**Hand-over note: refuse grab for crane builder**

The customer equips waste-to-energy plants with overhead cranes. It wants a six-tine electro-hydraulic orange-peel grab to feed household refuse from bunker to hopper, about 30 a year. Plant fitters will look after it, often at night.

**Given by the crane**
- Hook DIN 15401 no. 12, 8 t crane.
- 400 V three-phase, 22 kW motor power, fused at 63 A, with 24 V control cores, all in one 30 mm cable. No oil supply.

**Needs**
- Payload 3,000 kg of squeezed refuse; grab at most 5.0 t.
- Hook saddle to lowest tine point: at most 3.8 m at any opening.
- Diameter at most 3.2 m closed and 4.4 m open.
- At least 15 kN at every tip over the whole travel. Heaps hide mattresses and concrete, so the grab must still close round a lump.
- Empty: closes in 13 s, opens in 9 s. Forty bites an hour, day and night.
- Closed points within 120 mm of the centre, or refuse rains on the hopper floor.
- Drivers knock tines against walls: each tip must stand 10 kN sideways.
- Must keep its load if power fails.
- Works on a 30° slope and loses no oil lying on its side.
- Drivers let the ropes go slack, and the hook comes down on the grab. Neither may suffer.
- Fitters want to exchange the drive in one shift, with an ordinary hoist.
- Bunker air is wet, dusty and corrosive.

**Money**
The customer expects to pay about €65,000, so we must build it for about €42,000.

**Our side**
We have plate cutting, rolling, pressing, welding, machining and painting in house. Outside, we can call on foundries, forges, gear cutters, galvanisers, heat treaters, plastics and rubber moulders, and the usual hydraulic and electrical dealers.

## Design

**What the bunker asks of the grab**

The grab, its oil and its load come to 4.5 + 0.2 + 3.0 = 7.7 t, or about 75 kN at the hook. The tines see three cases: 15 kN or more at each point while closing, 10 kN sideways at a point, and a sudden stop on a lump. Forty bites an hour add up to hundreds of thousands of load cycles a year, so welds belong where stress is low.

**1. Six tines that can stop separately**

One central cylinder could draw all the tines through links. For the same work it must give 6 × 125 = 750 kN, a 245 mm bore at 160 bar. If one tine meets concrete, the others stop too and that tine takes the whole force. I give each tine its own cylinder on a common oil supply. Each then stops on its own obstacle.

**2. The drive goes inside the frame**

Motor, coupling, pump and strainer make a stack about 1.2 m high. The cylinders already need a frame whose upper pins are 1,120 mm above the hinges. On top of that frame, the stack would take the height to about 4.6 m, against 3.8 m allowed. So the frame is a round drum, 840 mm outside with a 15.9 mm wall. Its lower part is the oil tank and its upper part the machine room. Six windows let cooling air through.

**3. Lever and cylinder, sized at the weak end of the travel**

- The hinges lie at radius 605 mm, with the lower cylinder pin 360 mm further out. A 375 mm stroke swings the tine 65°.
- The cylinder's lever about the hinge is 337 mm closed but only 233 mm open. The point is 1,622 mm from the hinge.
- Fifteen kN at the open point needs 15 × 1,622/233 = 104 kN. An 80 mm bore gives 80 kN at 160 bar and fails; 100 mm gives 125 kN. That is 18 kN at the point open, 26 kN closed and at most 28 kN between, where the lever reaches 360 mm, all before friction.
- Opening, the ring area gives 80 kN, or 18.7 kN m at the open end. A tine of about 350 kg, even with its weight 1 m out, needs 3.4 kN m.
- The rod is 60 mm outside and 31.75 mm inside. Were the whole 1,198 mm between pins only rod, it would buckle at about 847 kN; relief pressure gives 141 kN.

The cylinders hang rod up, so the painted barrel faces the refuse and a hinged plastic guard covers the chromed rod. Both oil ways run down through the rod. The hoses therefore join the upper end, which swings less than 7°, and none reaches the barrel.

**4. A tine made from one thick plate**

A box tine resists twist better, but needs four long seams and encloses a space nobody can repaint. The cost aim favours a T: a 50.8 mm web on the inner face of a rolled 12.7 mm blade.

- Closing bends the web by up to 40 kN m just past its cheek plates, where it is 235 mm deep: 86 MPa.
- Ten kN sideways twists it there by 15.7 kN m: 15.7 × 10⁶/(0.28 × 235 × 50.8²) = 93 MPa in shear, about half of yield.
- The blade is wear steel. At twice the thickness, six blades would add about 540 kg and break the 5.0 t limit.
- The tooth is wear steel too, welded on 680 mm behind its point, where it is deep. Even with all 28 kN square to the blade, the joint sees 28,000 × 680/(50.8 × 129²/6) = 135 MPa.

**5. Hinges for dirt and side knocks**

The hinge pin carries about 144 kN at full closing force. On two 60 mm bronze bushes of 70 mm bore, that is 144,000/(2 × 60 × 70) = 17 MPa. The bushes sit at the ends of a 190 mm tube to resist side loads; their flanges take thrust and the room between them holds grease. Pins are hardened 42CrMo4. Spherical bearings at both ends of each cylinder keep side bending out of the rod.

**6. Oil flow within 22 kW**

Closing takes 17.7 l and opening 11.3 l. A 45 cm³ pump at 1,470 rpm gives 66 l/min and closes in 16 s, which is too slow. A 71 cm³ pump gives about 100 l/min: 11 s closing and 7 s opening. Its torque at 115 bar is 71 × 11.5/2π = 130 N m, against the motor's 143. Above that pressure its regulator reduces the flow.

Twin counterbalance valves hold the load without power. Shock valves let a snagged tine yield at 180 bar. Two ring pipes share the oil among the cylinders. Plain switched valves and standard flange faces keep the cost down.

**7. Oil that stays put on a slope**

The pump hangs under the oil, whose level is 310 mm above the hinges. On 30°, the surface at the level switch falls 285 × tan 30° = 165 mm, to 145, and to 133 once closing has drawn 17.7 − 11.3 = 6.4 l; the stop float is at 113. The filler breather holds 0.35 bar. A drum on its side puts only about 0.07 bar on it, but returning oil and warmth can already bring the tank's air to 0.35 bar, and then the breather lets oil out. Screws above the tank end blind, and steel rings limit the gasket's squeeze from 8 to 6.35 mm.

**8. Hanging, and landing, the hook**

A 17 t shackle and an 11.2 t master link join the hook to a lug on the lid. Six ribs under the 31.75 mm lid carry the lift toward eight M20 bolts. Two tyres, bolted together round the lug, keep the link upright and catch the hook when the ropes go slack.

**9. One cable in, short leads inside**

The supply cable is clamped in a rubber sleeve at the top flange, so its plug carries no pull. The plug passes through the drum wall to the connection box. From there, leads run to the motor, solenoids and switches.

**Making thirty a year**

- Frame, lid and tine plates: S355, with wear steel for blades and teeth; laser-, plasma- or flame-cut, then welded in jigs. No patterns or dies to pay for.
- Drum and blades: cut flat, then rolled.
- Hinge bosses and tubes: turned with stock in the bore, then bored in line after welding.
- Pins: turned, induction hardened and ground.
- Cylinders: honed tube, chromed hollow bar and turned ends.
- Valve block: milled and cross-drilled from bar.
- Guards: PP sheet, cut and bent hot.
- Bought: motor, pump, coupling, valves, filter, seals, spherical bearings, hoses, connector, shackle, link and tyres.

**Assembly and service**

1. Weld, bore, leak-test and paint the body.
2. Build and wire the power unit on its plate at the bench.
3. Lower it by its three posts on to two guide pins; fit six M12 screws.
4. Pin the tines, then the cylinders; connect hoses and hang guards.
5. Bolt on the lid; fit shackle, link and tyres.
6. Fill, grease, vent, cycle and proof-load.

To exchange the drive, fitters set the grab down and unhook it, remove tyres and lid, pull the plug, let off the oil pressure, undo hoses, earth wire and six screws, and lift the unit out. A dead drive can't open the tines, though, and on closed points 92 mm from its centre the grab would topple: it needs a service stand that holds it upright while closed, at the price of some floor space. Where the stand bears on the grab, and how it carries 4.7 t, are to be worked out.

The counterbalance valves also trap oil under pressure in the hoses. Each ring pipe therefore has a gauge point at the valve block, within reach of a window. With each grab goes a test hose with a gauge and a hand valve, which can be screwed on under pressure. Fitters take out the filler breather, lead the hose into the tank through its hole, and let both sides down to zero before they undo anything. A grab that stands on spread tines sinks as the closing oil leaves, so nobody may reach under it. Grease nipples serve hinges and cylinder pins.

**Check against the brief**

- Hook, 400 V, 22 kW, one cable: met.
- Payload 3,000 kg: to be proof-loaded. The tines enclose roughly 6 m³ up to the drum's floor, so refuse must be squeezed to about 500 kg/m³; to be tested.
- Mass: 4.5 t estimated dry, 4.7 t with oil, against 5.0 t; to be weighed. Until then the 8 t crane is open too: with payload it lifts an estimated 7.7 t.
- Height: met, at most 3.38 m against 3.8 m, with the tines about 19° open.
- Diameters: met, 2.88 m closed against 3.2 m and 3.93 m open against 4.4 m.
- Tip force: met by calculation, 18 kN at the open end against 15 kN, which leaves a sixth for friction.
- Times: met by calculation, 11 s against 13 s and 7 s against 9 s.
- Closed points: met, 92 mm from the centre at their outermost corners, against 120 mm.
- Ten kN sideways: met by calculation for the tine; hinge lugs and drum to be tested. The open section yields at roughly twice that, so the grab must not be dragged through the heap.
- Lumpy heaps: met by separate cylinders; stroke-end blows to be tested.
- Forty bites an hour: about 0.8 kW of heat, estimated, without a cooler; to be tested, as is the fatigue life of the tooth welds, the most highly stressed in the tine. On the web alone, 135 MPa in every bite would give a class 80 butt weld 2 × 10⁶ × (80/135)³ = 420,000 bites, about 14 months. The blade's share is to be worked out before release, and the joint made deeper if that isn't enough.
- Power failure: met in layout; creep through valves and seals to be tested. Holding the load after a hose bursts is missed, however: the holding valves are shared, and a burst closing hose lets all tines give way. Nobody may stand below. Each cylinder needs its own counterbalance valve, fixed to the rod head's closing port without a hose between. Its relief setting, the room for it and a way to let out by hand the oil it traps are to be worked out, and six valves add cost.
- Slope: met by calculation with the oil at its 310 mm mark; to be tested.
- No oil lost on its side: not shown. The breather needs a valve that shuts when the grab tips.
- Slack ropes: to be tested.
- Drive exchange in one shift: missed until the service stand is worked out; the time is then to be tested.
- Bunker air: paint, zinc and chrome; life to be tested.
- Cost: not costed; to be set against the €42,000 before release. Cut plate, T-shaped tines, plain valves and standard hydraulics serve it.

The model below still has the shared holding valves, and lacks the stand and the breather's tipping valve. No grab may go to a plant until all three are put right.

design.py (build123d, millimetres) builds the pieces and their assembly, and ends with product, the parts list, where each made piece names the folder of its shop programs. Its other words: bodies: what moves as one, the first standing still; joins: how the copies of a body hold; joints: a tree, each at 0 in the pose drawn; stops: copies that meet at the end of a range; loops: pins that close a linkage; followers: pushed along until they touch; springs: their two ends; cables: drawn only; order: each copy with the way it comes from, and how far; show: about six seconds of the product at work; stands: false if it is held, hung or bolted down; mounted: what a wall, door or bench holds; part_of: the larger machine; carries: the load of its use; yearly: how many are made in a year; spec: the ratings, loads, sizes and flows of such a product; drives: what moves each axis; tools: tool points with their payload. Part 1 of 4:

FILE: design.py
"""Six-tine electro-hydraulic orange-peel grab for refuse, closed, hanging from the crane's hook."""

import math

from build123d import *


def sin(degrees):
    return math.sin(math.radians(degrees))


def cos(degrees):
    return math.cos(math.radians(degrees))


def tan(degrees):
    return math.tan(math.radians(degrees))


# Stock plate
T3, T10, T13, T16, T19, T25, T32, T38, T51 = 3.04, 9.53, 12.7, 15.88, 19.05, 25.4, 31.75, 38.1, 50.8
CUT_PLAY = 1  # a side, where a plasma-cut hole takes another piece
WELD_LAND, WELD_GROOVE = 4, 45  # root face and angle of the full-penetration welds
RUBBER_T, STOP_T, STOP_D = 8, 6.35, 24  # screws squeeze rubber sheet by a fifth, down to steel stop rings

# Threads: major diameter, pitch, tap drill. G is the pipe thread of ISO 228.
M5, M6, M8, M10, M12, M16, M20 = (5, 0.8, 4.2), (6, 1, 5), (8, 1.25, 6.8), (10, 1.5, 8.5), (12, 1.75, 10.2), (16, 2, 14), (20, 2.5, 17.5)
M10X1, M45, M105 = (10, 1, 9), (45, 2, 43), (105, 2, 103)
G14, G38, G12 = (13.16, 1.337, 11.8), (16.66, 1.337, 15.5), (20.96, 1.814, 19)
G34, G1, G112 = (26.44, 1.814, 24.606), (33.25, 2.309, 30.956), (47.8, 2.309, 45)

# Axes. Heights are above the plane of the tine hinges, radii are from the centre line.
TINES = 6
STEP = 360 / TINES
HINGE_R = 605
LEVER = 360
UPPER_R = 540
CYLINDER_LONG, STROKE = 1198, 375
UPPER_Z = math.sqrt(CYLINDER_LONG**2 - (HINGE_R + LEVER - UPPER_R) ** 2)
LEAN = math.degrees(math.acos(UPPER_Z / CYLINDER_LONG))
SPAN = math.hypot(HINGE_R - UPPER_R, UPPER_Z)
CLOSED_AT, OPEN_AT = (math.degrees(math.acos((LEVER**2 + SPAN**2 - pins**2) / (2 * LEVER * SPAN))) for pins in (CYLINDER_LONG, CYLINDER_LONG - STROKE))
SWING = CLOSED_AT - OPEN_AT
BAYS = [STEP * (k + 0.5) for k in range(TINES)]
CORNERS = (45, 135, 225, 315)

# Drum
DRUM_R, DRUM_WALL, DRUM_FOOT, DRUM_TOP = 420, T16, -150, 1262
DRUM_IN, DRUM_BOTTOM = DRUM_R - DRUM_WALL, DRUM_FOOT + T25
WINDOW, WINDOW_Z, WINDOW_CORNER = 146, 585, 8
WINDOW_ANGLE = math.degrees(WINDOW / (DRUM_R - DRUM_WALL / 2))
HOSE_HOLE, RING_ZS = 30, (1075, 1190)
SIGHT_AT, SIGHT_Z = 90, 310  # 210 l of oil cover the whole pump
DRAIN_AT = (0, 300)
SCUPPER_D, SCUPPERS = 20, BAYS[:3]  # drain what comes in at the windows
EARTH_AT, EARTH_Z = 17, 560
LABEL_W, LABEL_H, LABEL_T, LABEL_EDGE, STUD_D = 150, 110, 1.52, 9, 4
LABELS = ((270, 902), (330, 830))
TAG_W, TAG_H, TAG_R, TAG_Z = 30, 84, 438, 712
STUD_ANGLE = math.degrees((LABEL_W / 2 - LABEL_EDGE) / (DRUM_R + LABEL_T / 2))
LABEL_STUDS = [(a * STUD_ANGLE, b * (LABEL_H / 2 - LABEL_EDGE)) for a in (-1, 1) for b in (-1, 1)]
FLANGE_R, FLANGE_IN, LID_R = 520, 395, 516
LID_BOLT_R, LID_BOLTS = 492, [15 + 45 * k for k in range(8)]
LID_Z = DRUM_TOP + T25
LID_TOP = LID_Z + T32

# Hinge ring, ribs and upper lugs
FORK, NOSE_R = 101, 110  # half the gap between the hinge lugs
LUG_LAND = 10
BOSS_D, BOSS_NECK, BOSS_FACE = 150, 110, 142
BOSS_PROUD = BOSS_FACE - FORK - T25
RING_PLATE_OUT, RING_PLATE_Z = 575, 95
CAP_OUT, CAP_W, CAP_Z = 520, 176, 985
RIB_TILT, RIB_FOOT_R, RIB_HEAD_R = 3.2, 575, 516
RIB_LONG = (CAP_Z - NOSE_R - T25 * sin(RIB_TILT)) / cos(RIB_TILT)
CLEVIS = T51 / 2  # half the gap that takes a cylinder's eye
GUARD_PIVOT, GUARD_NOSE_R, GUARD_HOLE = (112, 20), 52, 12.3

# Tine, about its hinge
BLADE_CENTRE, BLADE_R, BLADE_T = (250, -712), 575, T13
BLADE_START, BLADE_SLOPE = 56, 17.5
BLADE_SWEEP = BLADE_START + 90 - BLADE_SLOPE
BLADE_ARC = math.radians(BLADE_SWEEP) * (BLADE_R - BLADE_T / 2)
BLADE_NECK, BLADE_FLARE, BLADE_FLARE_R = 44, 17, 1100
BLADE_WIDEST, BLADE_STRAIGHT, BLADE_END = 140, 780, 32
TIP_KNEE, TIP_BEVEL, TIP_END, TIP_KNEE_DEEP = 690, 935, 980, 80
TIP_JOINT, TIP_DEEP = 300, 142  # the butt weld lies back where the web is deep
HINGE_Z = BLADE_R * cos(BLADE_SLOPE) + TIP_BEVEL * sin(BLADE_SLOPE) - BLADE_CENTRE[1]
WEB_HOLLOW = (237, -745, -358)
CHEEK_ROUNDS = [(0, 0, 112), (480, -322, 108), (LEVER, 0, 64), (218, 95, -100)]
HUB_D, HUB_LONG, HUB_SEAT = 125, 190, 85
GUSSET_LONG, GUSSET_ANGLE = 450, -33.5
BUSH_LONG, BUSH_FLANGE_D, BUSH_FLANGE, BUSH_BORE, BUSH_D = 60, 120, 5, 70.15, HUB_SEAT - 0.05
BUSH_GROOVE = (72.5, -33, -27)  # grooves: diameter, from, to

# Pins: diameter, length under the head, head diameter, head height, axis to the flat
HINGE_BORE, PIN_BORE, PIN_FLOAT = 70, 50, 2
HINGE_PIN = (HINGE_BORE - 0.06, 2 * BOSS_FACE + PIN_FLOAT, 100, 14, 42)
CYLINDER_PIN = (PIN_BORE - 0.1, 2 * (CLEVIS + T25) + PIN_FLOAT, 72, 12, 29)
KEEPER_L, KEEPER_W, KEEPER_PLAY = 50, 16, 0.5
LOCK_WASHER_T = 3.4

# Cylinder 100/60, along its axis from the lower pin
BORE, BARREL_D, ROD_D, ROD_BORE = 100, 120.65, 60, 31.75
EYE_R, BASE_EYE, ROD_EYE = 57, 72, 106
BASE_FOOT, ROD_FOOT = 84, 66
BALL_OUTER_D, BALL_D, BALL_OUTER_W, BALL_INNER_W = 75, 66, 28, 50  # GEEW 50 ES-2RS, ISO 12240-1 series W
BALL_SEAT, EYE_SHOULDER, EYE_LEAD_IN = BALL_OUTER_D - 0.03, 70, 0.5
CLIP_GROOVE = (78, BALL_OUTER_W / 2, BALL_OUTER_W / 2 + 2.65)  # DIN 472
BASE_FLOOR, BASE_SKIRT, BASE_PILOT, BASE_CUP, BASE_CORNER = 21, 12, 2, 96, 5
BASE_T, WELD_ROOT_D, WELD_BEVEL = BASE_FLOOR + BASE_SKIRT, BORE + 2, 6
PISTON_D, PISTON_LONG, PISTON_NECK, PISTON_STUD, PISTON_BORE, STUD_BORE = 99.5, 50, 30, 47, 12.8, 18
PISTON_NOSE_D, PISTON_NOSE = BASE_CUP - 4, BASE_SKIRT + BASE_PILOT + 1
PILOT_SEAT, PILOT_LONG = 46, 12
GLAND_D, GLAND_HEAD, GLAND_SPIGOT, GLAND_THREAD, GLAND_BORE = 118, 88, 45, 25, 60.4  # drawn in, the wiper stays 3 clear of the rod's weld
HEAD_D, HEAD_LONG, HEAD_SEAT, HEAD_SOCKET, PORT_Z, PORT_FACE = 80, 52, 4, 16, 28, 37
FEED_D, FEED_WALL = 12.7, 1.5
ROD_LEAD_IN, FEED_LEAD_IN = [(ROD_D - 0.6, 0), (ROD_D, 1.5)], [(FEED_D - 0.9, 0), (FEED_D, 2)]  # the gland goes on over a fitting cone
BARREL_Z = BASE_EYE + BASE_T
PISTON_Z = BASE_EYE + BASE_FLOOR + STROKE
PISTON_SHOULDER = PISTON_LONG + PISTON_NECK
ROD_Z = PISTON_Z + PISTON_SHOULDER
GLAND_Z = PISTON_Z + PISTON_LONG + GLAND_SPIGOT
HEAD_Z = CYLINDER_LONG - ROD_EYE - HEAD_LONG
BARREL_LONG, ROD_LONG, FEED_LONG = GLAND_Z - BARREL_Z, HEAD_Z + HEAD_SEAT - ROD_Z, HEAD_Z + HEAD_SOCKET - PISTON_Z - 6
BARREL_RELIEF = (105.5, BARREL_LONG - 30, BARREL_LONG - 25)
PISTON_SEAL_GROOVE, PISTON_GUIDE_GROOVE = (84.5, 21.8, 28.1), (97, 31.5, 46.5)
PISTON_RELIEF, FEED_GROOVE = (42, PISTON_SHOULDER + PILOT_LONG, PISTON_SHOULDER + PILOT_LONG + 5), (16.6, 16, 19.6)
ROD_RELIEF = (45.5, PISTON_STUD + 1, PISTON_STUD + 6)
GLAND_RELIEF, GLAND_RING_GROOVE = (102, -5, 0), (94.4, -41.4, -36.6)
ROD_GUIDE_GROOVE, ROD_SEAL_GROOVE, WIPER_GROOVE = (63, 22, 47), (75, 60, 71), (68, 81, 86)
WIPER_LIP = 65.5  # with its groove, ISO 6195 A

# Guard, along its length from its pivot
HANGER_W, HANGER_T, HANGER_FROM, HANGER_TO, TAIL_BEVEL, GUARD_SCREWS = 49, 25.4, -70, 95.1, 18, (30, 78)
GUARD_T, GUARD_FROM, GUARD_SHOULDER, GUARD_FULL, GUARD_TO = 8, -48, 62, 300, 690
GUARD_TONGUE, GUARD_FLAT, GUARD_ROLL, GUARD_WING, GUARD_WING_START = 46, 48, 60, 50, 14
GUARD_OFF = GUARD_PIVOT[0] * cos(LEAN) + GUARD_PIVOT[1] * sin(LEAN) - BARREL_D / 2
GUARD_LEAN = LEAN - math.degrees(math.asin(GUARD_OFF / math.hypot(GUARD_TO, HANGER_T / 2)) + math.atan2(HANGER_T / 2, GUARD_TO))
TAIL_R, PIVOT_R = math.hypot(HANGER_FROM, HANGER_T / 2), math.hypot(*GUARD_PIVOT)
TAIL_AHEAD = math.acos((TAIL_R**2 + PIVOT_R**2 - EYE_R**2) / (2 * TAIL_R * PIVOT_R)) + math.asin(HANGER_T / 2 / TAIL_R)
GUARD_LIFT = 90 - GUARD_LEAN + math.degrees(math.asin(GUARD_PIVOT[1] / PIVOT_R) - TAIL_AHEAD)

# Suspension: a 17 t bolt-type bow shackle, EN 13889, and a master link, EN 1677-4, that leaves 110 x 162 free for the hook
LIFT_HOLE, LIFT_HIGH, LIFT_NOSE, LIFT_HALF, LIFT_GUSSET_X, LIFT_GUSSET_OUT = 42.5, 70, 62, 172, 95, 139
LID_RIB_OUT, LID_RIB_DEEP, LID_RIB_END, LID_HUB_D, LID_HUB_LONG = FLANGE_IN - 2, 110, 24, 88.9, 122
SHACKLE_BAR, SHACKLE_BOLT, SHACKLE_JAW, SHACKLE_BOW, SHACKLE_RISE, SHACKLE_EYE = 38, 42, 60, 99, 117.5, 40
SHACKLE_WIDE, SHACKLE_BOLT_LONG, SHACKLE_FLATS, SHACKLE_NUT, SPLIT_PIN = SHACKLE_JAW + 2 * SHACKLE_EYE, 190, 60, 28, 8
SPLIT_PIN_AT = SHACKLE_WIDE + SHACKLE_NUT + SPLIT_PIN / 2 + 1
LINK_BAR, LINK_WIDE, LINK_LONG = 32, 110, 200
SHACKLE_Z = LID_TOP + LIFT_HIGH
SADDLE_Z = SHACKLE_Z + SHACKLE_RISE + SHACKLE_BOW / 2 + LINK_LONG
LOWER_TYRE, UPPER_TYRE = (620, 165, 356), (550, 155, 229)  # diameter, width, rim
TYRE_WALL, TYRE_BOLT_R, TYRE_BOLTS, TYRE_WASHER_T = 9, 227, CORNERS, 2.5

# The crane's hook, DIN 15401 no. 12, from its saddle
HOOK_BOWL, HOOK_POINT, HOOK_SHANK = 62.5, 143, 85
HOOK_BOWL_ROWS = [(180, 80, 70), (225, 100, 84), (270, 118, 95), (315, 134, 106), (360, 140, 112)]  # angle round the bowl, depth, width
HOOK_NECK_ROWS = [((50, 122), 24, 128, 108), ((18, 178), 32, 108, 98), ((-22, 238), 24, 92, 88)]  # inner edge, slope, depth, width
HOOK_SHANK_ZS = (310, 340)
LATCH_T, LATCH_BACK, LATCH_WIDE, LATCH_LONG, LATCH_SLOT, LATCH_HOLE = 3, 14, 49.6, 138, 14, 10.3
LATCH_PIVOT = (LATCH_BACK + LATCH_T - HOOK_BOWL, 250)

# Power unit
DECK_TOP, DECK_IN, DECK_PLAY, LEDGE_H, GASKET_R, UNIT_R = 403, 320, 3, 30, 340, 388
UNIT_BOLT_R, UNIT_BOLTS = 350, [STEP * k for k in range(TINES)]  # a straight driver passes between the ring lines' outlets
GUIDE_R, GUIDES, GUIDE_HOLE, GUIDE_SEAT, GUIDE_SUNK, GUIDE_FULL, GUIDE_HIGH = 360, (150, 340), 32, 20, 20, 42, 90
UNIT_TOP = DECK_TOP + STOP_T + T32
MOTOR_FLANGE, MOTOR_FLANGE_T, MOTOR_BOLT_R, MOTOR_SPIGOT, MOTOR_SHAFT, MOTOR_SHAFT_LONG = 350, 15, 150, 250, 48, 110  # IEC 180 B5
PUMP_SPIGOT, PUMP_BOLT_R, PUMP_FLANGE_T, PUMP_SHAFT, PUMP_SHAFT_LONG = 160, 100, 20, 32, 68  # ISO 3019-2, four bolts
PUMP_LONG, PUMP_SIDE, PUMP_PORT_Z, PUMP_LEAK_Z = 250, 75, -213, -45
PUMP_FLANGE, PUMP_CORNER = 180, 20
MOTOR_KEY, PUMP_KEY = (14, 9, 50, 5.5), (10, 8, 45, 5)  # DIN 6885: width, height, length, depth in the shaft
COUPLING_D, COUPLING_HUB, COUPLING_GAP = 95, 50, 26
BELL_FLANGE_T, BELL_LONG = 26, MOTOR_SHAFT_LONG + COUPLING_GAP + PUMP_SHAFT_LONG
BELL_FOOT_T, BELL_TAP = 38, 32  # the pump's screws end blind
BELL_GASKET_T, BELL_GASKET_FITTED = 1.5, 1.3  # under its flange and under its foot
MOTOR_Z = UNIT_TOP + BELL_GASKET_FITTED + BELL_FLANGE_T
PUMP_Z = MOTOR_Z - BELL_LONG - BELL_GASKET_FITTED
BLOCK_AT, BLOCK_R = 200, 245
MOTOR_AT, PUMP_AT, MOTOR_GLAND = BLOCK_AT - 90, BLOCK_AT - 180, (222, 0, 140)
FILTER_AT, FILTER_R, FILTER_BOWL, FILTER_BOLT, FILTER_INLET = 330, 250, 100, 53, 70  # a spanner reaches its cap through a window
BREATHER_AT, SWITCH_AT, TANK_FITTING_R = 90, 65, 285
UPPER_FLOAT_Z = PUMP_Z + 20 - UNIT_TOP  # calls for oil before it falls to the pump's flange
LOWER_FLOAT_Z = PUMP_Z - PUMP_LONG + 100 - UNIT_TOP  # stops the motor before the strainer draws air, and stays under the oil on a slope of 35 degrees
BLOCK_L, BLOCK_W, BLOCK_H = 180, 114.3, 124
BLOCK_BOLTS = [(x, y) for x in (-76, 76) for y in (-46, 46)]
VALVE_BOLTS, SMALL_VALVE_BOLTS = [(x, y) for x in (-50.8, 50.8) for y in (-34.95, 34.95)], [(16.7, -36.55), (0.8, 36.55)]  # ISO 4401-07, with the four ports below
VALVE_P, VALVE_A, VALVE_B, VALVE_T, VALVE_PORT = (0.8, -20.65), (16.7, 20.65), (-15.1, 20.65), (32.5, -20.65), 17.5
VALVE_PINS = [(-25.8, -34.95), (32.5, 34.95)]  # ISO 4401-07, G1 and G2: holes for the valves' locating pins
BLOCK_GROOVE = (55, 3.97, 2.3)  # for an O-ring 52 x 3: mean diameter, width, depth
WORK_Y, WORK_Z, RETURN_Z, CROSS_HOLE = 16, 80, 32, 22
GAUGE_XS = (-54, 54, -22)  # pressure switch, then the gauge points of the opening and the closing side
SANDWICH_L, SANDWICH_W, SANDWICH_H, VALVE_H, VALVE_SEAT, SOLENOID_PLUG = 130, 92, 60, 95, 35, (62, 0, 190)
RING_R, RING_D, RING_WALL = 270, 33.7, 6.35  # DN25 pipe, schedule 160
INLET_TILT, RING_TURNS = 25, (172, 172 + STEP)
OUTLET = (G38, 27, 28, 12, 9, 12)  # thread, diameter, height, foot, bore, length of the stud that it takes
INLET = (G1, 46, 40, 21, 17.5, 18)
RING_IN = RING_R - RING_D / 2
POST_R, POST_W, POST_TOP, SLING_HOLE = math.sqrt(RING_IN**2 - (T19 / 2) ** 2), 56, 1275, 22
POST_MIDDLE = POST_R - POST_W / 2
POSTS, CLAMP_Z, CLAMP_GAP, CLAMP_DEEP, CLAMP_LONG = (20, 140, 260), sum(RING_ZS) / 2, 4, 54, 190
BOX_R, BOX_Z, BOX_W, BOX_H, BOX_DEEP, BOX_EAR, BOX_SEAT_T, TERMINALS_Y = 262, 735, 130, 280, 120, 180, 12, -55
POWER_D, LEAD_D, LEAD_HOLE, LEAD_ZS = 24, 7, 12, (1020, 995, 970)

# Hose ends: thread, its length, hexagons across flats, bore, hose, length of the ferrule
HOSE_D, MAIN_D, RETURN_D = 17, 36, 44
DN10, DN25, DN32, LEAK_PIPE = (G38, OUTLET[5], 22, 9.5, HOSE_D, 28), (G1, INLET[5], 41, 22, MAIN_D, 56), (G1, INLET[5], 50, 25, RETURN_D, 60), (G12, 14, 27, 12, 18, 12)
NUT_TOP, ELBOW_R, ELBOW_LEAN, LONG_NECK = 34, 40, 15, 56  # the long neck brings the hexagons below unit plate and deck
HOSE_END = NUT_TOP + DN10[5]

# Supply
SUPPLY_AT, SUPPLY_D, SOCKET_Z = 30, 30, 800
SOCKET_OPENING, SOCKET_H, SOCKET_BOLTS = (72, 82), 33, [(x, y) for x in (-32.5, 32.5) for y in (-55, 55)]  # bulkhead housing size 32 B
PLUG_H, PLUG_GLAND = 110, (0, 84, 85)
RELIEF_SEAT, RELIEF_W, RELIEF_H, RELIEF_BORE, RELIEF_BOLT = 517, 101.6, 76, 46, 37
SLEEVE_D, SLEEVE_COLLAR, SLEEVE_TAIL = 49, 58, 90
SUPPLY_R = RELIEF_SEAT + T32

ON_BASE = (Align.CENTER, Align.CENTER, Align.MIN)
HANGING = (Align.CENTER, Align.CENTER, Align.MAX)
UP, DOWN = (0, 0, 1), (0, 0, -1)


def polar(r, angle, z=0):
    return (r * cos(angle), r * sin(angle), z)


def outline(*rounds):
    """A plate's outline, anticlockwise and straight from one (x, y, radius) to the next: a negative radius is a hollow, none is a corner."""
    rounds = [(Vector(p[0], p[1]), p[2] if len(p) > 2 else 0) for p in rounds]
    runs = []
    for (a, ra), (b, rb) in zip(rounds, rounds[1:] + rounds[:1]):
        heading = math.degrees(math.atan2(b.Y - a.Y, b.X - a.X) + math.asin((ra - rb) / (b - a).length))
        out = Vector(sin(heading), -cos(heading))
        runs.append((a + out * ra, b + out * rb, polar(1, heading), rb))
    with BuildSketch(mode=Mode.PRIVATE) as sketch:
        with BuildLine():
            for (start, end, way, radius), following in zip(runs, runs[1:] + runs[:1]):
                Line(start, end)
                if radius:
                    TangentArc(end, following[0], tangent=way)
        make_face()
    return sketch.sketch


def profile(*points):
    """Half the section of a turned piece, from (diameter, z) points."""
    with BuildSketch(Plane.XZ, mode=Mode.PRIVATE) as sketch:
        Polygon(*[(d / 2, z) for d, z in points], align=None)
    return sketch.sketch


def band(d, low, high, to_d):
    """Half the section of a ring or groove between two diameters."""
    return profile((d, low), (to_d, low), (to_d, high), (d, high))


def hole(at, along, d, depth, flat=False):
    """A drilled hole; a flat one is a spot face, or is cut with a flat-bottomed drill."""
    return {"at": list(at), "along": list(along), "d": d, "depth": depth, "angle": 180 if flat else 118}


def tapped(at, along, thread, tap_depth, depth):
    return hole(at, along, thread[2], depth, thread[2] > 25) | {"tap": thread[0], "pitch": thread[1], "tap_depth": tap_depth}


def drill(holes):
    """Cuts the holes out of the piece that is being built."""
    drills = []
    for h in holes:
        d, deep = h["d"], h["depth"]
        mouth = [(h["tap"], 0), (h["tap"], h["tap_depth"]), (d, h["tap_depth"])] if "tap" in h else [(d, 0)]
        section = profile((0, 0), *mouth, (d, deep), (0, deep + d / 2 * tan(90 - h["angle"] / 2)))
        drills.append(Plane(h["at"], z_dir=h["along"]) * Solid.revolve(section.face(), 360, Axis.Z))
    add(drills, mode=Mode.SUBTRACT)


def weld_grooves(at, heading):
    """Bevels an edge of the plate that is being built from both sides, for a full-penetration weld."""
    for side in (-1, 1):
        split(bisect_by=Plane((*at, side * WELD_LAND / 2), z_dir=polar(cos(WELD_GROOVE), heading, side * sin(WELD_GROOVE))), keep=Keep.BOTTOM)


def hexagon(flats, z=0):
    with BuildSketch(Plane.XY.offset(z), mode=Mode.PRIVATE) as sketch:
        RegularPolygon(flats / 2, 6, major_radius=False)
    return sketch.sketch


# ---------------------------------------------------------------- Body

DRUM_HOLES = [
    *[hole(polar(DRUM_R, a, z), polar(-1, a), HOSE_HOLE, 20, flat=True) for a in BAYS for z in RING_ZS],
    tapped(polar(DRUM_R, SIGHT_AT, SIGHT_Z), polar(-1, SIGHT_AT), G34, 20, 24),
    tapped(polar(DRUM_R, EARTH_AT, EARTH_Z), polar(-1, EARTH_AT), M8, 19, 22),
    *[hole(polar(DRUM_R, a, DECK_TOP + 16), polar(-1, a), SCUPPER_D, 20) for a in SCUPPERS],
    *[hole(polar(DRUM_R, a + da, z + dz), polar(-1, a + da), STUD_D, 10) for a, z in LABELS for da, dz in LABEL_STUDS],
]


def make_drum():
    """The rolled shell: oil tank below the deck, machine room with a window in each bay above it."""
    with BuildPart() as drum:
        revolve(band(2 * DRUM_IN, DRUM_BOTTOM, DRUM_TOP, 2 * DRUM_R))
        for bay, z in [*[(bay, WINDOW_Z) for bay in BAYS], (SUPPLY_AT, SOCKET_Z)]:
            for r in (DRUM_IN - 20, DRUM_R + 5):
                with BuildSketch(Plane(polar(r, bay, z), x_dir=polar(1, bay + 90), z_dir=polar(1, bay))):
                    RectangleRounded(2 * r * tan(WINDOW_ANGLE / 2), WINDOW, WINDOW_CORNER)
            loft(ruled=True, mode=Mode.SUBTRACT)
        drill(DRUM_HOLES)
    return drum.part


FLOOR_HOLES = [tapped((*DRAIN_AT, 0), UP, G34, T25 + 4, T25 + 8)]


def make_floor():
    with BuildPart() as floor:
        Cylinder(DRUM_R, T25, align=ON_BASE)
        drill(FLOOR_HOLES)
    return floor.part


DECK_HOLES = [tapped(polar(UNIT_BOLT_R, a, T32), DOWN, M12, 21, 25) for a in UNIT_BOLTS]  # blind: the tank lies below
GUIDE_SEATS = [hole(polar(GUIDE_R, a, T32), DOWN, GUIDE_SEAT, GUIDE_SUNK + 1.5) for a in GUIDES]


def make_deck():
    """Closes the tank and carries the power unit. It drops on to the ledge, which backs the oil-tight weld in the gap round its rim"""
    with BuildPart() as deck:
        Cylinder(DRUM_IN - DECK_PLAY, T32, align=ON_BASE)
        Hole(DECK_IN)
        drill(DECK_HOLES + GUIDE_SEATS)
    return deck.part


def make_deck_ledge():
    """A hoop that goes in open and springs out against the drum, round or not; its ends are trimmed and welded there"""
    with BuildPart() as ledge:
        revolve(band(2 * (DRUM_IN - T13), -LEDGE_H, 0, 2 * DRUM_IN))
    return ledge.part


GUIDE_OUTSIDE = [(GUIDE_SEAT - 1, -GUIDE_SUNK), (GUIDE_SEAT + 0.05, 2 - GUIDE_SUNK), (GUIDE_SEAT + 0.05, 0), (GUIDE_HOLE - 0.6, 0), (GUIDE_HOLE - 0.6, GUIDE_FULL), (4, GUIDE_HIGH)]


def make_guide_pin():
    """Two stand in the deck, not quite opposite: they centre and clock the power unit before it meets the gasket"""
    with BuildPart() as pin:
        revolve(profile((0, -GUIDE_SUNK), *GUIDE_OUTSIDE, (0, GUIDE_HIGH)))
    return pin.part


FLANGE_HOLES = [
    *[tapped(polar(LID_BOLT_R, a, T25), DOWN, M20, T25 + 5, T25 + 10) for a in LID_BOLTS],
    *[tapped(Vector(RELIEF_SEAT, y, T25 / 2).rotate(Axis.Z, SUPPLY_AT), polar(-1, SUPPLY_AT), M10, 21, 26) for y in (-RELIEF_BOLT, RELIEF_BOLT)],
]


def make_top_flange():
    with BuildPart() as flange:
        Cylinder(FLANGE_R, T25, align=ON_BASE)
        Hole(FLANGE_IN)
        split(bisect_by=Plane(polar(RELIEF_SEAT, SUPPLY_AT), z_dir=polar(-1, SUPPLY_AT)))  # seat of the strain relief
        drill(FLANGE_HOLES)
    return flange.part


def on_drum(aside):
    """How far out a plate that stands so far aside of a tine's plane meets the drum."""
    return math.sqrt(DRUM_R**2 - aside**2)


LUG_BEVEL = math.degrees(math.asin((FORK + LUG_LAND / 2) / DRUM_R))
LUG_ROOT = HINGE_R - on_drum(FORK + LUG_LAND / 2) - LUG_LAND / 2 * tan(LUG_BEVEL)
LUG_PLANE = Plane((0, 0, 0), x_dir=DOWN, z_dir=(0, -1, 0))


def hinge_lug_flat():
    root = -LUG_ROOT - LUG_LAND * tan(LUG_BEVEL)
    with BuildSketch(mode=Mode.PRIVATE) as flat:
        add(outline((root, DRUM_FOOT), (0, 0, NOSE_R), (root, NOSE_R)))
        Circle(BOSS_NECK / 2 + CUT_PLAY, mode=Mode.SUBTRACT)
    return flat.sketch


def make_hinge_lug(side):
    """A land on its root, which faces +z, lies on the drum; beside it the drum's curve opens the groove for the weld."""
    with BuildPart() as lug:
        extrude(LUG_PLANE * hinge_lug_flat(), T25 / 2, both=True)
        split(bisect_by=Plane((0, -side * T25 / 2, LUG_ROOT), z_dir=(0, -side * sin(LUG_BEVEL), cos(LUG_BEVEL))), keep=Keep.BOTTOM)
    return lug.part


def make_left_hinge_lug():
    return make_hinge_lug(-1)


def make_right_hinge_lug():
    return make_hinge_lug(1)


BOSS_OUTSIDE = [(BOSS_NECK - 3, -T25), (BOSS_NECK, 1.5 - T25), (BOSS_NECK, 0), (BOSS_D, 0), (BOSS_D, BOSS_PROUD - 3), (BOSS_D - 6, BOSS_PROUD)]


def make_hinge_boss():
    """Welded through a hinge lug, where its end takes the bush's thrust; the two of a hinge are bored in line and faced afterwards."""
    with BuildPart() as boss:
        revolve(profile(*BOSS_OUTSIDE, (HINGE_BORE + 2, BOSS_PROUD), (HINGE_BORE, BOSS_PROUD - 1), (HINGE_BORE, 1 - T25), (HINGE_BORE + 2, -T25)))
    return boss.part


def make_ring_plate():
    """Ties the hinge lugs of two neighbouring tines to each other and to the drum."""
    apex = (FORK + T25) / sin(STEP / 2)
    half = (RING_PLATE_OUT - apex) * tan(STEP / 2)
    with BuildPart() as plate:
        extrude(outline((apex, 0), (RING_PLATE_OUT, -half), (RING_PLATE_OUT, half)), T19 / 2, both=True)
        Hole(DRUM_R)
    return plate.part


def make_rib():
    """Stands on a hinge lug and leans in toward the upper lugs."""
    root = [(on_drum(FORK - y * sin(RIB_TILT)), y) for y in (0, RIB_LONG / 2, RIB_LONG)]
    with BuildPart() as rib:
        with BuildSketch():
            with BuildLine():
                ThreePointArc(*root)
                Polyline(root[0], (RIB_FOOT_R, 0), (RIB_HEAD_R, RIB_LONG), root[2])
            make_face()
        extrude(amount=T25 / 2, both=True)
    return rib.part


def make_rib_cap():
    corner = 12
    with BuildPart() as cap:
        extrude(outline((DRUM_IN, -CAP_W / 2), *[(CAP_OUT - corner, side * (CAP_W / 2 - corner), corner) for side in (-1, 1)], (DRUM_IN, CAP_W / 2)), T19, dir=UP)
        Hole(DRUM_R)
    return cap.part


def make_upper_lug():
    """Carries the cylinder's upper pin, and the guard's pivot in its nose."""
    root, low, high = on_drum(CLEVIS) - UPPER_R, CAP_Z + T19 - UPPER_Z, DRUM_TOP - UPPER_Z
    with BuildPart() as lug:
        extrude(outline((root, low), (-35, low), (*GUARD_PIVOT, GUARD_NOSE_R), (-75, high), (root, high)), T25 / 2, both=True)
        with Locations((0, 0, T25 / 2)):
            CounterSinkHole(PIN_BORE / 2, PIN_BORE / 2 + 1, counter_sink_angle=90)
        with Locations(GUARD_PIVOT):
            Hole(GUARD_HOLE / 2)
    return lug.part


def make_keeper():
    """Welded beside the flat of a pin's head, so that the pin can't turn."""
    with BuildPart() as keeper:
        with BuildSketch():
            RectangleRounded(KEEPER_W, KEEPER_L, 2)
        extrude(amount=T10)
    return keeper.part


def make_data_plate():
    sweep_angle = math.degrees(LABEL_W / (DRUM_R + LABEL_T / 2))
    with BuildPart() as plate:
        revolve(Rot(0, 0, -sweep_angle / 2) * band(2 * DRUM_R, -LABEL_H / 2, LABEL_H / 2, 2 * (DRUM_R + LABEL_T)), revolution_arc=sweep_angle)
        drill([hole(polar(DRUM_R + 3, a, z), polar(-1, a), STUD_D + 0.5, 5) for a, z in LABEL_STUDS])
    return plate.part


def make_rib_tag():
    """A small dark plate on the first rib, beside the second data plate; it is bonded on"""
    with BuildPart() as tag:
        with BuildSketch():
            RectangleRounded(TAG_W, TAG_H, 4)
        extrude(amount=LABEL_T)
    return tag.part


RELIEF_HOLES = [hole((T32, y * RELIEF_BOLT, z * (RELIEF_H - T25) / 2), (-1, 0, 0), 11, T32 + 1) for z in (1, -1) for y in (-1, 1)]


def make_strain_relief():
    """Two half shells, bolted to the rim of the top flange, close on the supply cable's rubber sleeve"""
    with BuildPart() as shell:
        Box(T32, RELIEF_W, RELIEF_H, align=(Align.MIN, Align.CENTER, Align.CENTER))
        Hole(RELIEF_BORE / 2)
        drill(RELIEF_HOLES)
    return shell.part


def make_cable_sleeve():
    """Grips the supply cable and keeps it off the steel; its tapered tail spreads the bend where the free loop begins"""
    end = RELIEF_H / 2 + 0.5
    with BuildPart() as sleeve:
        revolve(profile((SUPPLY_D, -end - 10), (SLEEVE_COLLAR, -end - 10), (SLEEVE_COLLAR, -end), (SLEEVE_D, -end), (SLEEVE_D, end), (SLEEVE_COLLAR, end),
                        (SLEEVE_COLLAR, end + 10), (SUPPLY_D + 5, end + SLEEVE_TAIL), (SUPPLY_D, end + SLEEVE_TAIL)))
    return sleeve.part


# ---------------------------------------------------------------- Lid and suspension

LID_HOLES = [hole(polar(LID_BOLT_R, a, T32), DOWN, 22, T32 + 2) for a in LID_BOLTS]


def make_lid():
    with BuildPart() as lid:
        Cylinder(LID_R, T32, align=ON_BASE)
        drill(LID_HOLES)
    return lid.part


def make_lid_hub():
    """The lid's six ribs meet on it"""
    with BuildPart() as hub:
        Cylinder(LID_HUB_D / 2, LID_HUB_LONG, align=HANGING)
    return hub.part


def make_lid_rib():
    """Under the lid: carries the lift out toward the bolts, and its end pilots the lid in the top flange"""
    root = LID_HUB_D / 2
    with BuildPart() as rib:
        extrude(outline((root, 0), (root, -LID_RIB_DEEP), (LID_RIB_OUT - 12, -LID_RIB_END), (LID_RIB_OUT, -10), (LID_RIB_OUT, 0)), T19 / 2, both=True)
    return rib.part


LIFT_HOLES = [hole((0, 0, T51 / 2), DOWN, LIFT_HOLE, T51 + 2, flat=True)]


def make_lifting_lug():
    """Stands on the lid inside the tyres"""
    with BuildPart() as lug:
        extrude(outline((-LIFT_HALF, -LIFT_HIGH), (LIFT_HALF, -LIFT_HIGH), (LIFT_HALF, -10), (0, 0, LIFT_NOSE), (-LIFT_HALF, -10)), T51 / 2, both=True)
        drill(LIFT_HOLES)
    return lug.part


def make_lug_gusset():
    """Braces the lifting lug and centres the lower tyre"""
    with BuildPart() as gusset:
        extrude(outline((T51 / 2, 0), (LIFT_GUSSET_OUT, 0), (LIFT_GUSSET_OUT - 15, LIFT_HIGH - 15, 15), (T51 / 2, LIFT_HIGH)), T19 / 2, both=True)
    return gusset.part


def make_tyre(d, wide, rim):
    """Two are bolted together round the lifting lug: the upper one's narrow bore keeps shackle and link up, and the hook lands on it when the ropes go slack."""
    shoulder, corner = rim / 2 + 32, 32
    with BuildPart() as tyre:
        with BuildSketch(Plane.XZ):
            for wall, mode in ((0, Mode.ADD), (TYRE_WALL, Mode.SUBTRACT)):
                bead = rim / 2 - wall
                add(outline((bead, 14 + wall), (shoulder, corner, corner - wall), (d / 2 - corner, corner, corner - wall),
                            (d / 2 - corner, wide - corner, corner - wall), (shoulder, wide - corner, corner - wall), (bead, wide - 14 - wall)), mode=mode)
        revolve()
        for share in (0.32, 0.5, 0.68):
            revolve(band(d - 8, share * wide - 3, share * wide + 3, d + 2), mode=Mode.SUBTRACT)
        drill([hole(polar(TYRE_BOLT_R, a), UP, 10.5, TYRE_WALL + 1) for a in TYRE_BOLTS])
    return tyre.part


def make_shackle():
    eye, bow = (SHACKLE_JAW + SHACKLE_EYE) / 2, (SHACKLE_BOW + SHACKLE_BAR) / 2
    centre_line = (Plane.XZ * outline((eye, 22), (0, SHACKLE_RISE, bow), (-eye, 22))).edges().sort_by(Axis.Z)[1:]
    path = Wire(centre_line)
    with BuildPart() as shackle:
        with BuildSketch(Plane(path @ 0, z_dir=path % 0)):
            Circle(SHACKLE_BAR / 2)
        sweep(path=path)
        with Locations((-eye, 0, 0), (eye, 0, 0)):
            Cylinder(SHACKLE_BOLT, SHACKLE_EYE, rotation=(0, 90, 0))
        with Locations((-eye - SHACKLE_EYE, 0, 0), (eye + SHACKLE_EYE, 0, 0)):
            Cylinder(38, SHACKLE_EYE, rotation=(0, 90, 0), mode=Mode.SUBTRACT)
        Cylinder(SHACKLE_BOLT / 2 + 0.25, 200, rotation=(0, 90, 0), mode=Mode.SUBTRACT)
    return shackle.part


def make_shackle_bolt():
    with BuildPart() as bolt:
        add(make_hex_bolt(SHACKLE_BOLT, SHACKLE_BOLT_LONG, SHACKLE_FLATS, 24))
        drill([hole((0, -SHACKLE_BOLT / 2, -SPLIT_PIN_AT), (0, 1, 0), SPLIT_PIN, SHACKLE_BOLT)])
    return bolt.part


def make_shackle_nut():
    with BuildPart() as nut:
        extrude(hexagon(SHACKLE_FLATS), SHACKLE_NUT)
        Hole(SHACKLE_BOLT / 2)
    return nut.part


def make_split_pin():
    """Its eye stands on z = 0, and its legs are bent apart behind the shackle's bolt."""
    r = SPLIT_PIN / 2 - 0.3
    with BuildPart() as pin:
        Cylinder(r, SHACKLE_BOLT + 2, align=HANGING)
        with Locations((0, 0, 6.4)):
            Cylinder(7.5, 2 * r + 0.2, rotation=(90, 0, 0))
            Cylinder(r, 3 * r, rotation=(90, 0, 0), mode=Mode.SUBTRACT)
        for side in (-1, 1):
            with Locations(Pos(0, 0, -SHACKLE_BOLT - 2) * Rot(0, side * 60, 0)):
                Box(r, 1.6 * r, 20, align=HANGING)
    return pin.part


def make_master_link():
    """About the middle of its upper bar."""
    with BuildPart() as link:
        with BuildSketch(Plane.XZ, mode=Mode.PRIVATE) as oval:
            with Locations((0, -(LINK_LONG + LINK_BAR) / 2)):
                SlotOverall(LINK_LONG + LINK_BAR, LINK_WIDE + LINK_BAR, rotation=90)
        path = oval.sketch.wire()
        with BuildSketch(Plane(path @ 0, z_dir=path % 0)):
            Circle(LINK_BAR / 2)
        sweep(path=path)
    return link.part


ON_LATCH = Plane((0, *LATCH_PIVOT), x_dir=DOWN, z_dir=(-1, 0, 0)).location


def make_hook():
    """The hook of the crane's block, with the slotted nose that carries its latch; its section is an ellipse"""
    rows = [((-HOOK_BOWL, HOOK_POINT), 180, 30, 28), ((-HOOK_BOWL - 2, HOOK_POINT - 35), 180, 60, 56),
            *[((HOOK_BOWL * cos(a), HOOK_BOWL * (1 + sin(a))), a, deep, wide) for a, deep, wide in HOOK_BOWL_ROWS],
            *HOOK_NECK_ROWS, *[((-HOOK_SHANK / 2, z), 0, HOOK_SHANK, HOOK_SHANK - 1) for z in HOOK_SHANK_ZS]]
    with BuildPart() as hook:
        for inner, slope, deep, wide in rows:
            with BuildSketch(Plane((0, *inner), x_dir=(0, cos(slope), sin(slope)), z_dir=(0, -sin(slope), cos(slope)))):
                Ellipse(deep / 2, wide / 2, align=(Align.MIN, Align.CENTER))
        loft()
        with BuildSketch(ON_LATCH):
            add(outline((0, 0, LATCH_BACK - 2), (-25, -45), (32, -45), (32, -LATCH_BACK)))
        extrude(amount=LATCH_WIDE / 2 - LATCH_T - 0.5, both=True)
        with Locations(ON_LATCH):
            Box(70, 2 * LATCH_BACK, LATCH_SLOT, mode=Mode.SUBTRACT)
            Cylinder(LATCH_HOLE / 2, HOOK_SHANK, mode=Mode.SUBTRACT)
    return hook.part


def make_hook_latch():
    """Shuts the hook's throat: it bears inside the point, and only opens inward."""
    back = LATCH_BACK + LATCH_T
    with BuildPart() as latch:
        extrude(outline((0, 0, 10), (LATCH_LONG, back - 10), (LATCH_LONG, back), (-10, back)), LATCH_WIDE / 2, both=True)
        Box(3 * LATCH_LONG, 2 * LATCH_BACK, LATCH_WIDE - 2 * LATCH_T, mode=Mode.SUBTRACT)
        Hole(LATCH_HOLE / 2)
    return latch.part


def make_latch_spring():
    """Round the latch's bolt; its legs press on the latch's back and on the floor of the hook's slot."""
    wire, radius, pitch, leg, splay = 2, 7, 2.3, 30, 12.5
    high = pitch * (3.5 - splay / 180)
    with BuildPart() as spring:
        with BuildLine() as path:
            coil = Rot(0, 0, 90 + splay) * Helix(pitch, high, radius, center=(0, 0, -high / 2), mode=Mode.PRIVATE)
            first = Line(coil @ 0 - (coil % 0) * leg, coil @ 0)
            add(coil)
            Line(coil @ 1, coil @ 1 + (coil % 1) * leg)
        with BuildSketch(Plane(first @ 0, z_dir=first % 0)):
            Circle(wire / 2)
        sweep(path=path.wire())
    return spring.part


# ---------------------------------------------------------------- Tine


def on_blade(along, inward):
    """A point of the tine's straight part: from the end of the roll toward the tip, and in from the blade's outer face."""
    r = BLADE_R - inward
    return (BLADE_CENTRE[0] + r * sin(BLADE_SLOPE) - along * cos(BLADE_SLOPE), BLADE_CENTRE[1] - r * cos(BLADE_SLOPE) - along * sin(BLADE_SLOPE))


def blade_half(run):
    """Half the width of the blade's blank, so far from its neck."""
    curved = min(run, BLADE_FLARE_R * sin(BLADE_FLARE))
    return BLADE_NECK + BLADE_FLARE_R - math.sqrt(BLADE_FLARE_R**2 - curved**2) + (run - curved) * tan(BLADE_FLARE)


BLADE_LEAF = [(0, blade_half(BLADE_ARC)), (BLADE_WIDEST, blade_half(BLADE_ARC + BLADE_WIDEST)), (BLADE_STRAIGHT, BLADE_END)]


def make_blade():
    """A leaf of wear plate, rolled from its neck to near its widest place, and straight from there to the tip."""
    centre, stations = Vector(BLADE_CENTRE), 24

    def across(share):
        angle = BLADE_START - share * BLADE_SWEEP
        return Plane(centre + Vector(polar(BLADE_R - BLADE_T / 2, angle)), x_dir=polar(1, angle), z_dir=polar(1, angle - 90))

    with BuildPart() as blade:
        with BuildSketch(across(0)):
            Rectangle(BLADE_T, 2 * BLADE_LEAF[1][1])
        revolve(axis=Axis(centre, DOWN), revolution_arc=BLADE_SWEEP)
        for k in range(-1, stations + 2):
            with BuildSketch(across(k / stations)):
                Rectangle(3 * BLADE_T, 2 * blade_half(BLADE_ARC * k / stations))
        loft(mode=Mode.INTERSECT)
        with BuildSketch(Plane(on_blade(0, 0), x_dir=polar(-1, BLADE_SLOPE), z_dir=polar(1, BLADE_SLOPE + 90))):
            Polygon(*[(x, -y) for x, y in BLADE_LEAF], *BLADE_LEAF[::-1], align=None)
        extrude(amount=BLADE_T)
    return blade.part


def make_web():
    """The tine's backbone, from the hinge tube to the tip."""
    with BuildPart() as web:
        extrude(outline((15, -40), (30, -138), (405, -386), WEB_HOLLOW, on_blade(TIP_JOINT, TIP_DEEP), on_blade(TIP_JOINT, BLADE_T),
                        (*BLADE_CENTRE, BLADE_R - BLADE_T), (240, -32), (30, 25)), T51 / 2, both=True)
        Hole(HUB_D / 2)
    return web.part


def make_tip():
    """A renewable tooth of wear steel that runs on past the blade's end; weld fills the grooves at its heel."""
    heel = BLADE_STRAIGHT + 2
    corners = [(TIP_JOINT, TIP_DEEP), (TIP_KNEE, TIP_KNEE_DEEP), (TIP_END, 26), (TIP_END, 15), (TIP_BEVEL, 0), (heel, 0), (heel, BLADE_T), (TIP_JOINT, BLADE_T)]
    with BuildPart() as tip:
        extrude(outline(*[on_blade(*c) for c in corners]), T51 / 2, both=True)
        weld_grooves(on_blade(TIP_JOINT, 0), BLADE_SLOPE)
    return tip.part


def make_cheek():
    """The lever: one each side of the web, from the hinge tube to the cylinder's pin."""
    with BuildPart() as cheek:
        extrude(outline(*CHEEK_ROUNDS), T25 / 2, both=True)
        with Locations(polar(-CUT_PLAY, GUSSET_ANGLE)):  # seats on the tube on the same side as the web
            Hole(HUB_D / 2 + CUT_PLAY)
        with Locations((LEVER, 0, T25 / 2)):
            CounterSinkHole(PIN_BORE / 2, PIN_BORE / 2 + 1, counter_sink_angle=90)
    return cheek.part


def make_tine_gusset():
    """Stands on a cheek and braces the end of the hinge tube."""
    with BuildPart() as gusset:
        extrude(outline((0, 0), (GUSSET_LONG, 0), (GUSSET_LONG, 16), (0, HUB_LONG / 2 - CLEVIS - T25 - 2)), T25 / 2, both=True)
    return gusset.part


HUB_HOLES = [tapped((HUB_D / 2, 0, 0), (-1, 0, 0), M10X1, 9, 22)]


def make_hinge_tube():
    """The room between its two bushes holds the grease."""
    with BuildPart() as tube:
        Cylinder(HUB_D / 2, HUB_LONG)
        Hole(HUB_SEAT / 2)
        chamfer(tube.edges().filter_by(GeomType.CIRCLE), 1)
        drill(HUB_HOLES)
    return tube.part


BUSH_OUTSIDE = [(BUSH_D - 2, -BUSH_LONG), (BUSH_D, 3 - BUSH_LONG), (BUSH_D, 0), (BUSH_FLANGE_D, 0), (BUSH_FLANGE_D, BUSH_FLANGE - 1), (BUSH_FLANGE_D - 2, BUSH_FLANGE)]


def make_hinge_bush():
    """Bonded into the hinge tube; its flange is the thrust disc"""
    with BuildPart() as bush:
        revolve(profile(*BUSH_OUTSIDE, (BUSH_BORE + 2, BUSH_FLANGE), (BUSH_BORE, BUSH_FLANGE - 1), (BUSH_BORE, 1 - BUSH_LONG), (BUSH_BORE + 2, -BUSH_LONG)))
        revolve(band(*BUSH_GROOVE, HINGE_BORE), mode=Mode.SUBTRACT)
    return bush.part


# ---------------------------------------------------------------- Pins

PIN_TAP, PIN_DRILL = 30, 37
GREASE_Z = -CLEVIS - T25
GREASE_WAYS = [
    tapped((0, 0, CYLINDER_PIN[3]), DOWN, M10X1, 9, 12),
    hole((0, 0, CYLINDER_PIN[3]), DOWN, 6, CYLINDER_PIN[3] - GREASE_Z + 3),
    hole((CYLINDER_PIN[0] / 2, 0, GREASE_Z), (-1, 0, 0), 4, 24),
]


def pin_outside(d, long, head_d, head, flat):
    return [(d - 4, -long), (d, 5 - long), (d, 0), (head_d, 0), (head_d, head - 2), (head_d - 4, head)]


def make_pin(sizes, holes=()):
    d, long, head_d, head, flat = sizes
    with BuildPart() as pin:
        revolve(profile((0, -long), *pin_outside(*sizes), (0, head)))
        with Locations((-flat - head_d / 2, 0, 0)):
            Box(head_d, head_d, 3 * head, mode=Mode.SUBTRACT)
        drill([tapped((0, 0, -long), UP, M16, PIN_TAP, PIN_DRILL), *holes])
    return pin.part


def make_hinge_pin():
    return make_pin(HINGE_PIN)


def make_cylinder_pin():
    return make_pin(CYLINDER_PIN, GREASE_WAYS)


def make_washer(bore, d, thick):
    with BuildPart() as washer:
        Cylinder(d / 2, thick, align=ON_BASE)
        Hole(bore / 2)
    return washer.part


def make_stop_ring():
    """Lies in a hole of the tank gasket, so that the screw clamps steel"""
    return make_washer(13, STOP_D, STOP_T)


def make_hinge_disc():
    return make_washer(17.5, 92, T10)


def make_pin_disc():
    return make_washer(17.5, 66, T10)


# ---------------------------------------------------------------- Cylinder


def make_eye(long, foot):
    """A spherical plain bearing is pressed into it, between a shoulder and a circlip; weld fills the grooves at its foot."""
    with BuildPart() as eye:
        extrude(outline((0, 0, EYE_R), (foot / 2, long), (-foot / 2, long)), T38 / 2, both=True)
        weld_grooves((0, long), 90)
        Hole(EYE_SHOULDER / 2)
        revolve(profile((0, -BALL_OUTER_W / 2), (BALL_SEAT, -BALL_OUTER_W / 2), (BALL_SEAT, T38 / 2 - EYE_LEAD_IN),
                        (BALL_SEAT + 2 * EYE_LEAD_IN, T38 / 2), (0, T38 / 2)), mode=Mode.SUBTRACT)
        revolve(band(*CLIP_GROOVE, EYE_SHOULDER), mode=Mode.SUBTRACT)
    return eye.part


def make_base_eye():
    return make_eye(BASE_EYE, BASE_FOOT)


def make_rod_eye():
    return make_eye(ROD_EYE, ROD_FOOT)


BASE_OUTSIDE = [(BARREL_D - 4, 0), (BARREL_D, 2), (BARREL_D, BASE_T - WELD_BEVEL), (WELD_ROOT_D, BASE_T), (BORE - 0.5, BASE_T),
                (BORE - 0.5, BASE_T + BASE_PILOT - 0.5), (BORE - 1.5, BASE_T + BASE_PILOT)]


def make_cylinder_base():
    """A cup: its skirt keeps the barrel's weld off the corner that the pressure bends, and its pilot backs the root"""
    with BuildPart() as base:
        revolve(profile((0, 0), *BASE_OUTSIDE, (BASE_CUP, BASE_T + BASE_PILOT), (BASE_CUP, BASE_FLOOR), (0, BASE_FLOOR)))
        fillet(base.edges().filter_by(GeomType.CIRCLE).filter_by_position(Axis.Z, BASE_FLOOR - 1, BASE_FLOOR + 1), BASE_CORNER)
    return base.part


def make_barrel():
    """Honed tube, with a weld bevel at its foot, and the gland's thread and a lead-in for the seals at its mouth."""
    top, relief = BARREL_LONG, BARREL_RELIEF[1]
    with BuildPart() as barrel:
        revolve(profile((BORE, 0), (WELD_ROOT_D, 0), (BARREL_D, WELD_BEVEL), (BARREL_D, top - 1), (BARREL_D - 2, top), (M105[0] + 1, top), (M105[0], top - 0.5),
                        (M105[0], relief), (M105[2], relief), (BORE, relief - 4)))
        revolve(band(*BARREL_RELIEF, BORE), mode=Mode.SUBTRACT)
    return barrel.part


GLAND_OUTSIDE = [(BORE - 2, -GLAND_SPIGOT), (BORE - 0.1, 1.5 - GLAND_SPIGOT), (BORE - 0.1, -GLAND_THREAD), (M105[0] - 3, -GLAND_THREAD), (M105[0], 1.5 - GLAND_THREAD),
                 (M105[0], 0), (GLAND_D - 4, 0), (GLAND_D, 2), (GLAND_D, GLAND_HEAD - 5), (GLAND_D - 10, GLAND_HEAD)]
GLAND_INSIDE = [(WIPER_LIP, GLAND_HEAD), (WIPER_LIP, WIPER_GROOVE[1] + 2), (GLAND_BORE, WIPER_GROOVE[1] + 2), (GLAND_BORE, 18), (68, 10), (68, -GLAND_SPIGOT)]

GLAND_HOLES = [hole((0, side * GLAND_D / 2, 25), (0, -side, 0), 10, 10) for side in (-1, 1)]  # for a pin spanner


def make_gland():
    with BuildPart() as gland:
        revolve(profile(*GLAND_OUTSIDE, *GLAND_INSIDE))
        for groove in (GLAND_RELIEF, GLAND_RING_GROOVE):
            revolve(band(*groove, GLAND_D), mode=Mode.SUBTRACT)
        for groove in (ROD_GUIDE_GROOVE, ROD_SEAL_GROOVE, WIPER_GROOVE):
            revolve(band(*groove, ROD_D), mode=Mode.SUBTRACT)
        drill(GLAND_HOLES)
    return gland.part


PISTON_TOP, PILOT_D = PISTON_SHOULDER + PISTON_STUD, PILOT_SEAT - 0.05
PISTON_FRONT = [(PISTON_NOSE_D - 8, 0), (PISTON_NOSE_D, 4), (PISTON_NOSE_D, PISTON_NOSE), (PISTON_D - 2, PISTON_NOSE), (PISTON_D, PISTON_NOSE + 1)]
PISTON_OUTSIDE = [(PISTON_D, PISTON_LONG - 1), (PISTON_D - 2, PISTON_LONG), (ROD_D, PISTON_LONG), (ROD_D, PISTON_SHOULDER),
                  (PILOT_D, PISTON_SHOULDER), (PILOT_D, PISTON_RELIEF[1] + 2), (M45[0], PISTON_RELIEF[1] + 3), (M45[0], PISTON_TOP - 1.5), (M45[0] - 3, PISTON_TOP)]
PISTON_DISH = (50, 2)  # lets the oil under a piston that stands on the base
PISTON_WAY, PISTON_PORT_Z = hole((0, 0, PISTON_TOP), DOWN, STUD_BORE, PISTON_TOP - PISTON_LONG), PISTON_LONG + 12
PISTON_HOLES = [
    hole((0, -ROD_D / 2, PISTON_PORT_Z), (0, 1, 0), 8, ROD_D + 1),
    *[hole((side * 34, 0, 0), UP, 8, 8) for side in (-1, 1)],  # for a pin spanner
]


def make_piston():
    """Its stud screws into the hollow rod, where a pilot centres it and a shoulder squares it; an O-ring seals it round the feed tube, and its nose lands in the base's cup."""
    dish, deep = PISTON_DISH
    with BuildPart() as piston:
        revolve(profile(*PISTON_FRONT, *PISTON_OUTSIDE, (PISTON_BORE, PISTON_TOP), (PISTON_BORE, deep), (dish, deep), (dish, 0)))
        for groove in (PISTON_SEAL_GROOVE, PISTON_GUIDE_GROOVE, PISTON_RELIEF):
            revolve(band(*groove, BORE), mode=Mode.SUBTRACT)
        revolve(band(*FEED_GROOVE, FEED_D), mode=Mode.SUBTRACT)
        drill([PISTON_WAY, *PISTON_HOLES])
    return piston.part


ROD_SEAT, ROD_BORED = [(PILOT_SEAT + 1.6, 0), (PILOT_SEAT, 0.8), (PILOT_SEAT, PILOT_LONG + 2)], ROD_RELIEF[2] + 3


def make_rod():
    """Hollow: the oil that opens the tine runs down round the feed tube and out through the piston's neck."""
    with BuildPart() as rod:
        revolve(profile(*ROD_SEAT[::-1], *ROD_LEAD_IN, (ROD_D, ROD_LONG), (ROD_BORE, ROD_LONG), (ROD_BORE, ROD_BORED), (M45[2], ROD_BORED),
                        (M45[2], ROD_RELIEF[1]), (M45[0], ROD_RELIEF[1]), (M45[0], PILOT_LONG + 2.5)))
        revolve(band(*ROD_RELIEF, ROD_BORE), mode=Mode.SUBTRACT)
    return rod.part


def make_feed_tube():
    """Takes the oil that closes the tine through rod and piston"""
    bore = FEED_D - 2 * FEED_WALL
    with BuildPart() as tube:
        revolve(profile((bore, 0), *FEED_LEAD_IN, (FEED_D, FEED_LONG), (bore, FEED_LONG)))
    return tube.part


HEAD_OUTSIDE = [(HEAD_D - 3, 0), (HEAD_D, 1.5), (HEAD_D, HEAD_LONG - 1.5), (HEAD_D - 3, HEAD_LONG)]
HEAD_SEAT_D, HEAD_WAY = ROD_D + 0.2, 12
HEAD_BORES = [hole((0, 0, 0), UP, FEED_D + 0.1, HEAD_SOCKET, flat=True), hole((0, 0, 0), UP, 9, PORT_Z + 5)]
HEAD_SPOTS = [hole((0, side * HEAD_D / 2, PORT_Z), (0, -side, 0), 26, HEAD_D / 2 - PORT_FACE, flat=True) for side in (-1, 1)]
HEAD_HOLES = [
    *[tapped((0, side * PORT_FACE, PORT_Z), (0, -side, 0), G38, 14.1, 16.2) for side in (-1, 1)],
    hole((0, -PORT_FACE, PORT_Z), (0, 1, 0), 8, PORT_FACE - 1),
    hole((0, PORT_FACE, PORT_Z), (0, -1, 0), 8, PORT_FACE - HEAD_WAY + 1),
    hole((0, HEAD_WAY, HEAD_SEAT), UP, 7, PORT_Z - HEAD_SEAT),
]


def make_rod_head():
    """Two G3/8 ports, ISO 1179: one leads into the feed tube, the other into the room round it."""
    with BuildPart() as head:
        revolve(profile((0, HEAD_SEAT), (HEAD_SEAT_D, HEAD_SEAT), (HEAD_SEAT_D, 1), (HEAD_SEAT_D + 2, 0), *HEAD_OUTSIDE, (0, HEAD_LONG)))
        drill(HEAD_BORES + HEAD_SPOTS + HEAD_HOLES)
    return head.part


def make_bearing_outer():
    with BuildPart() as ring:
        Cylinder(BALL_OUTER_D / 2, BALL_OUTER_W)
        chamfer(ring.edges().filter_by(GeomType.CIRCLE), 1)
        Sphere(BALL_D / 2 + 0.04, mode=Mode.SUBTRACT)
    return ring.part


def make_bearing_inner():
    with BuildPart() as ring:
        Sphere(BALL_D / 2)
        Cylinder(57 / 2, BALL_INNER_W)
        Hole(PIN_BORE / 2)
    return ring.part


def make_circlip():
    lugs = [polar(34.8, 90 + side * 15) for side in (-1, 1)]
    with BuildPart() as clip:
        with BuildSketch():
            Circle(CLIP_GROOVE[0] / 2)
            with Locations((0, 1.5)):
                Circle(34, mode=Mode.SUBTRACT)
            with Locations((0, 36)):
                Rectangle(16, 14, mode=Mode.SUBTRACT)
            with Locations(*lugs):
                Circle(3.8)
                Circle(1.5, mode=Mode.SUBTRACT)
        extrude(amount=2.5)
    return clip.part


def make_band_seal(groove, runs_on, slit=0):
    """A guide ring as fitted, or a piston seal before the barrel squeezes it."""
    d, low, high = groove
    with BuildPart() as ring:
        revolve(band(d, 0.15, high - low - 0.15, runs_on))
        chamfer(ring.edges().filter_by(GeomType.CIRCLE), 0.4)
        if slit:
            with Locations((d / 2, 0, 0)):
                Box(d / 2, slit, d, mode=Mode.SUBTRACT)
    return ring.part
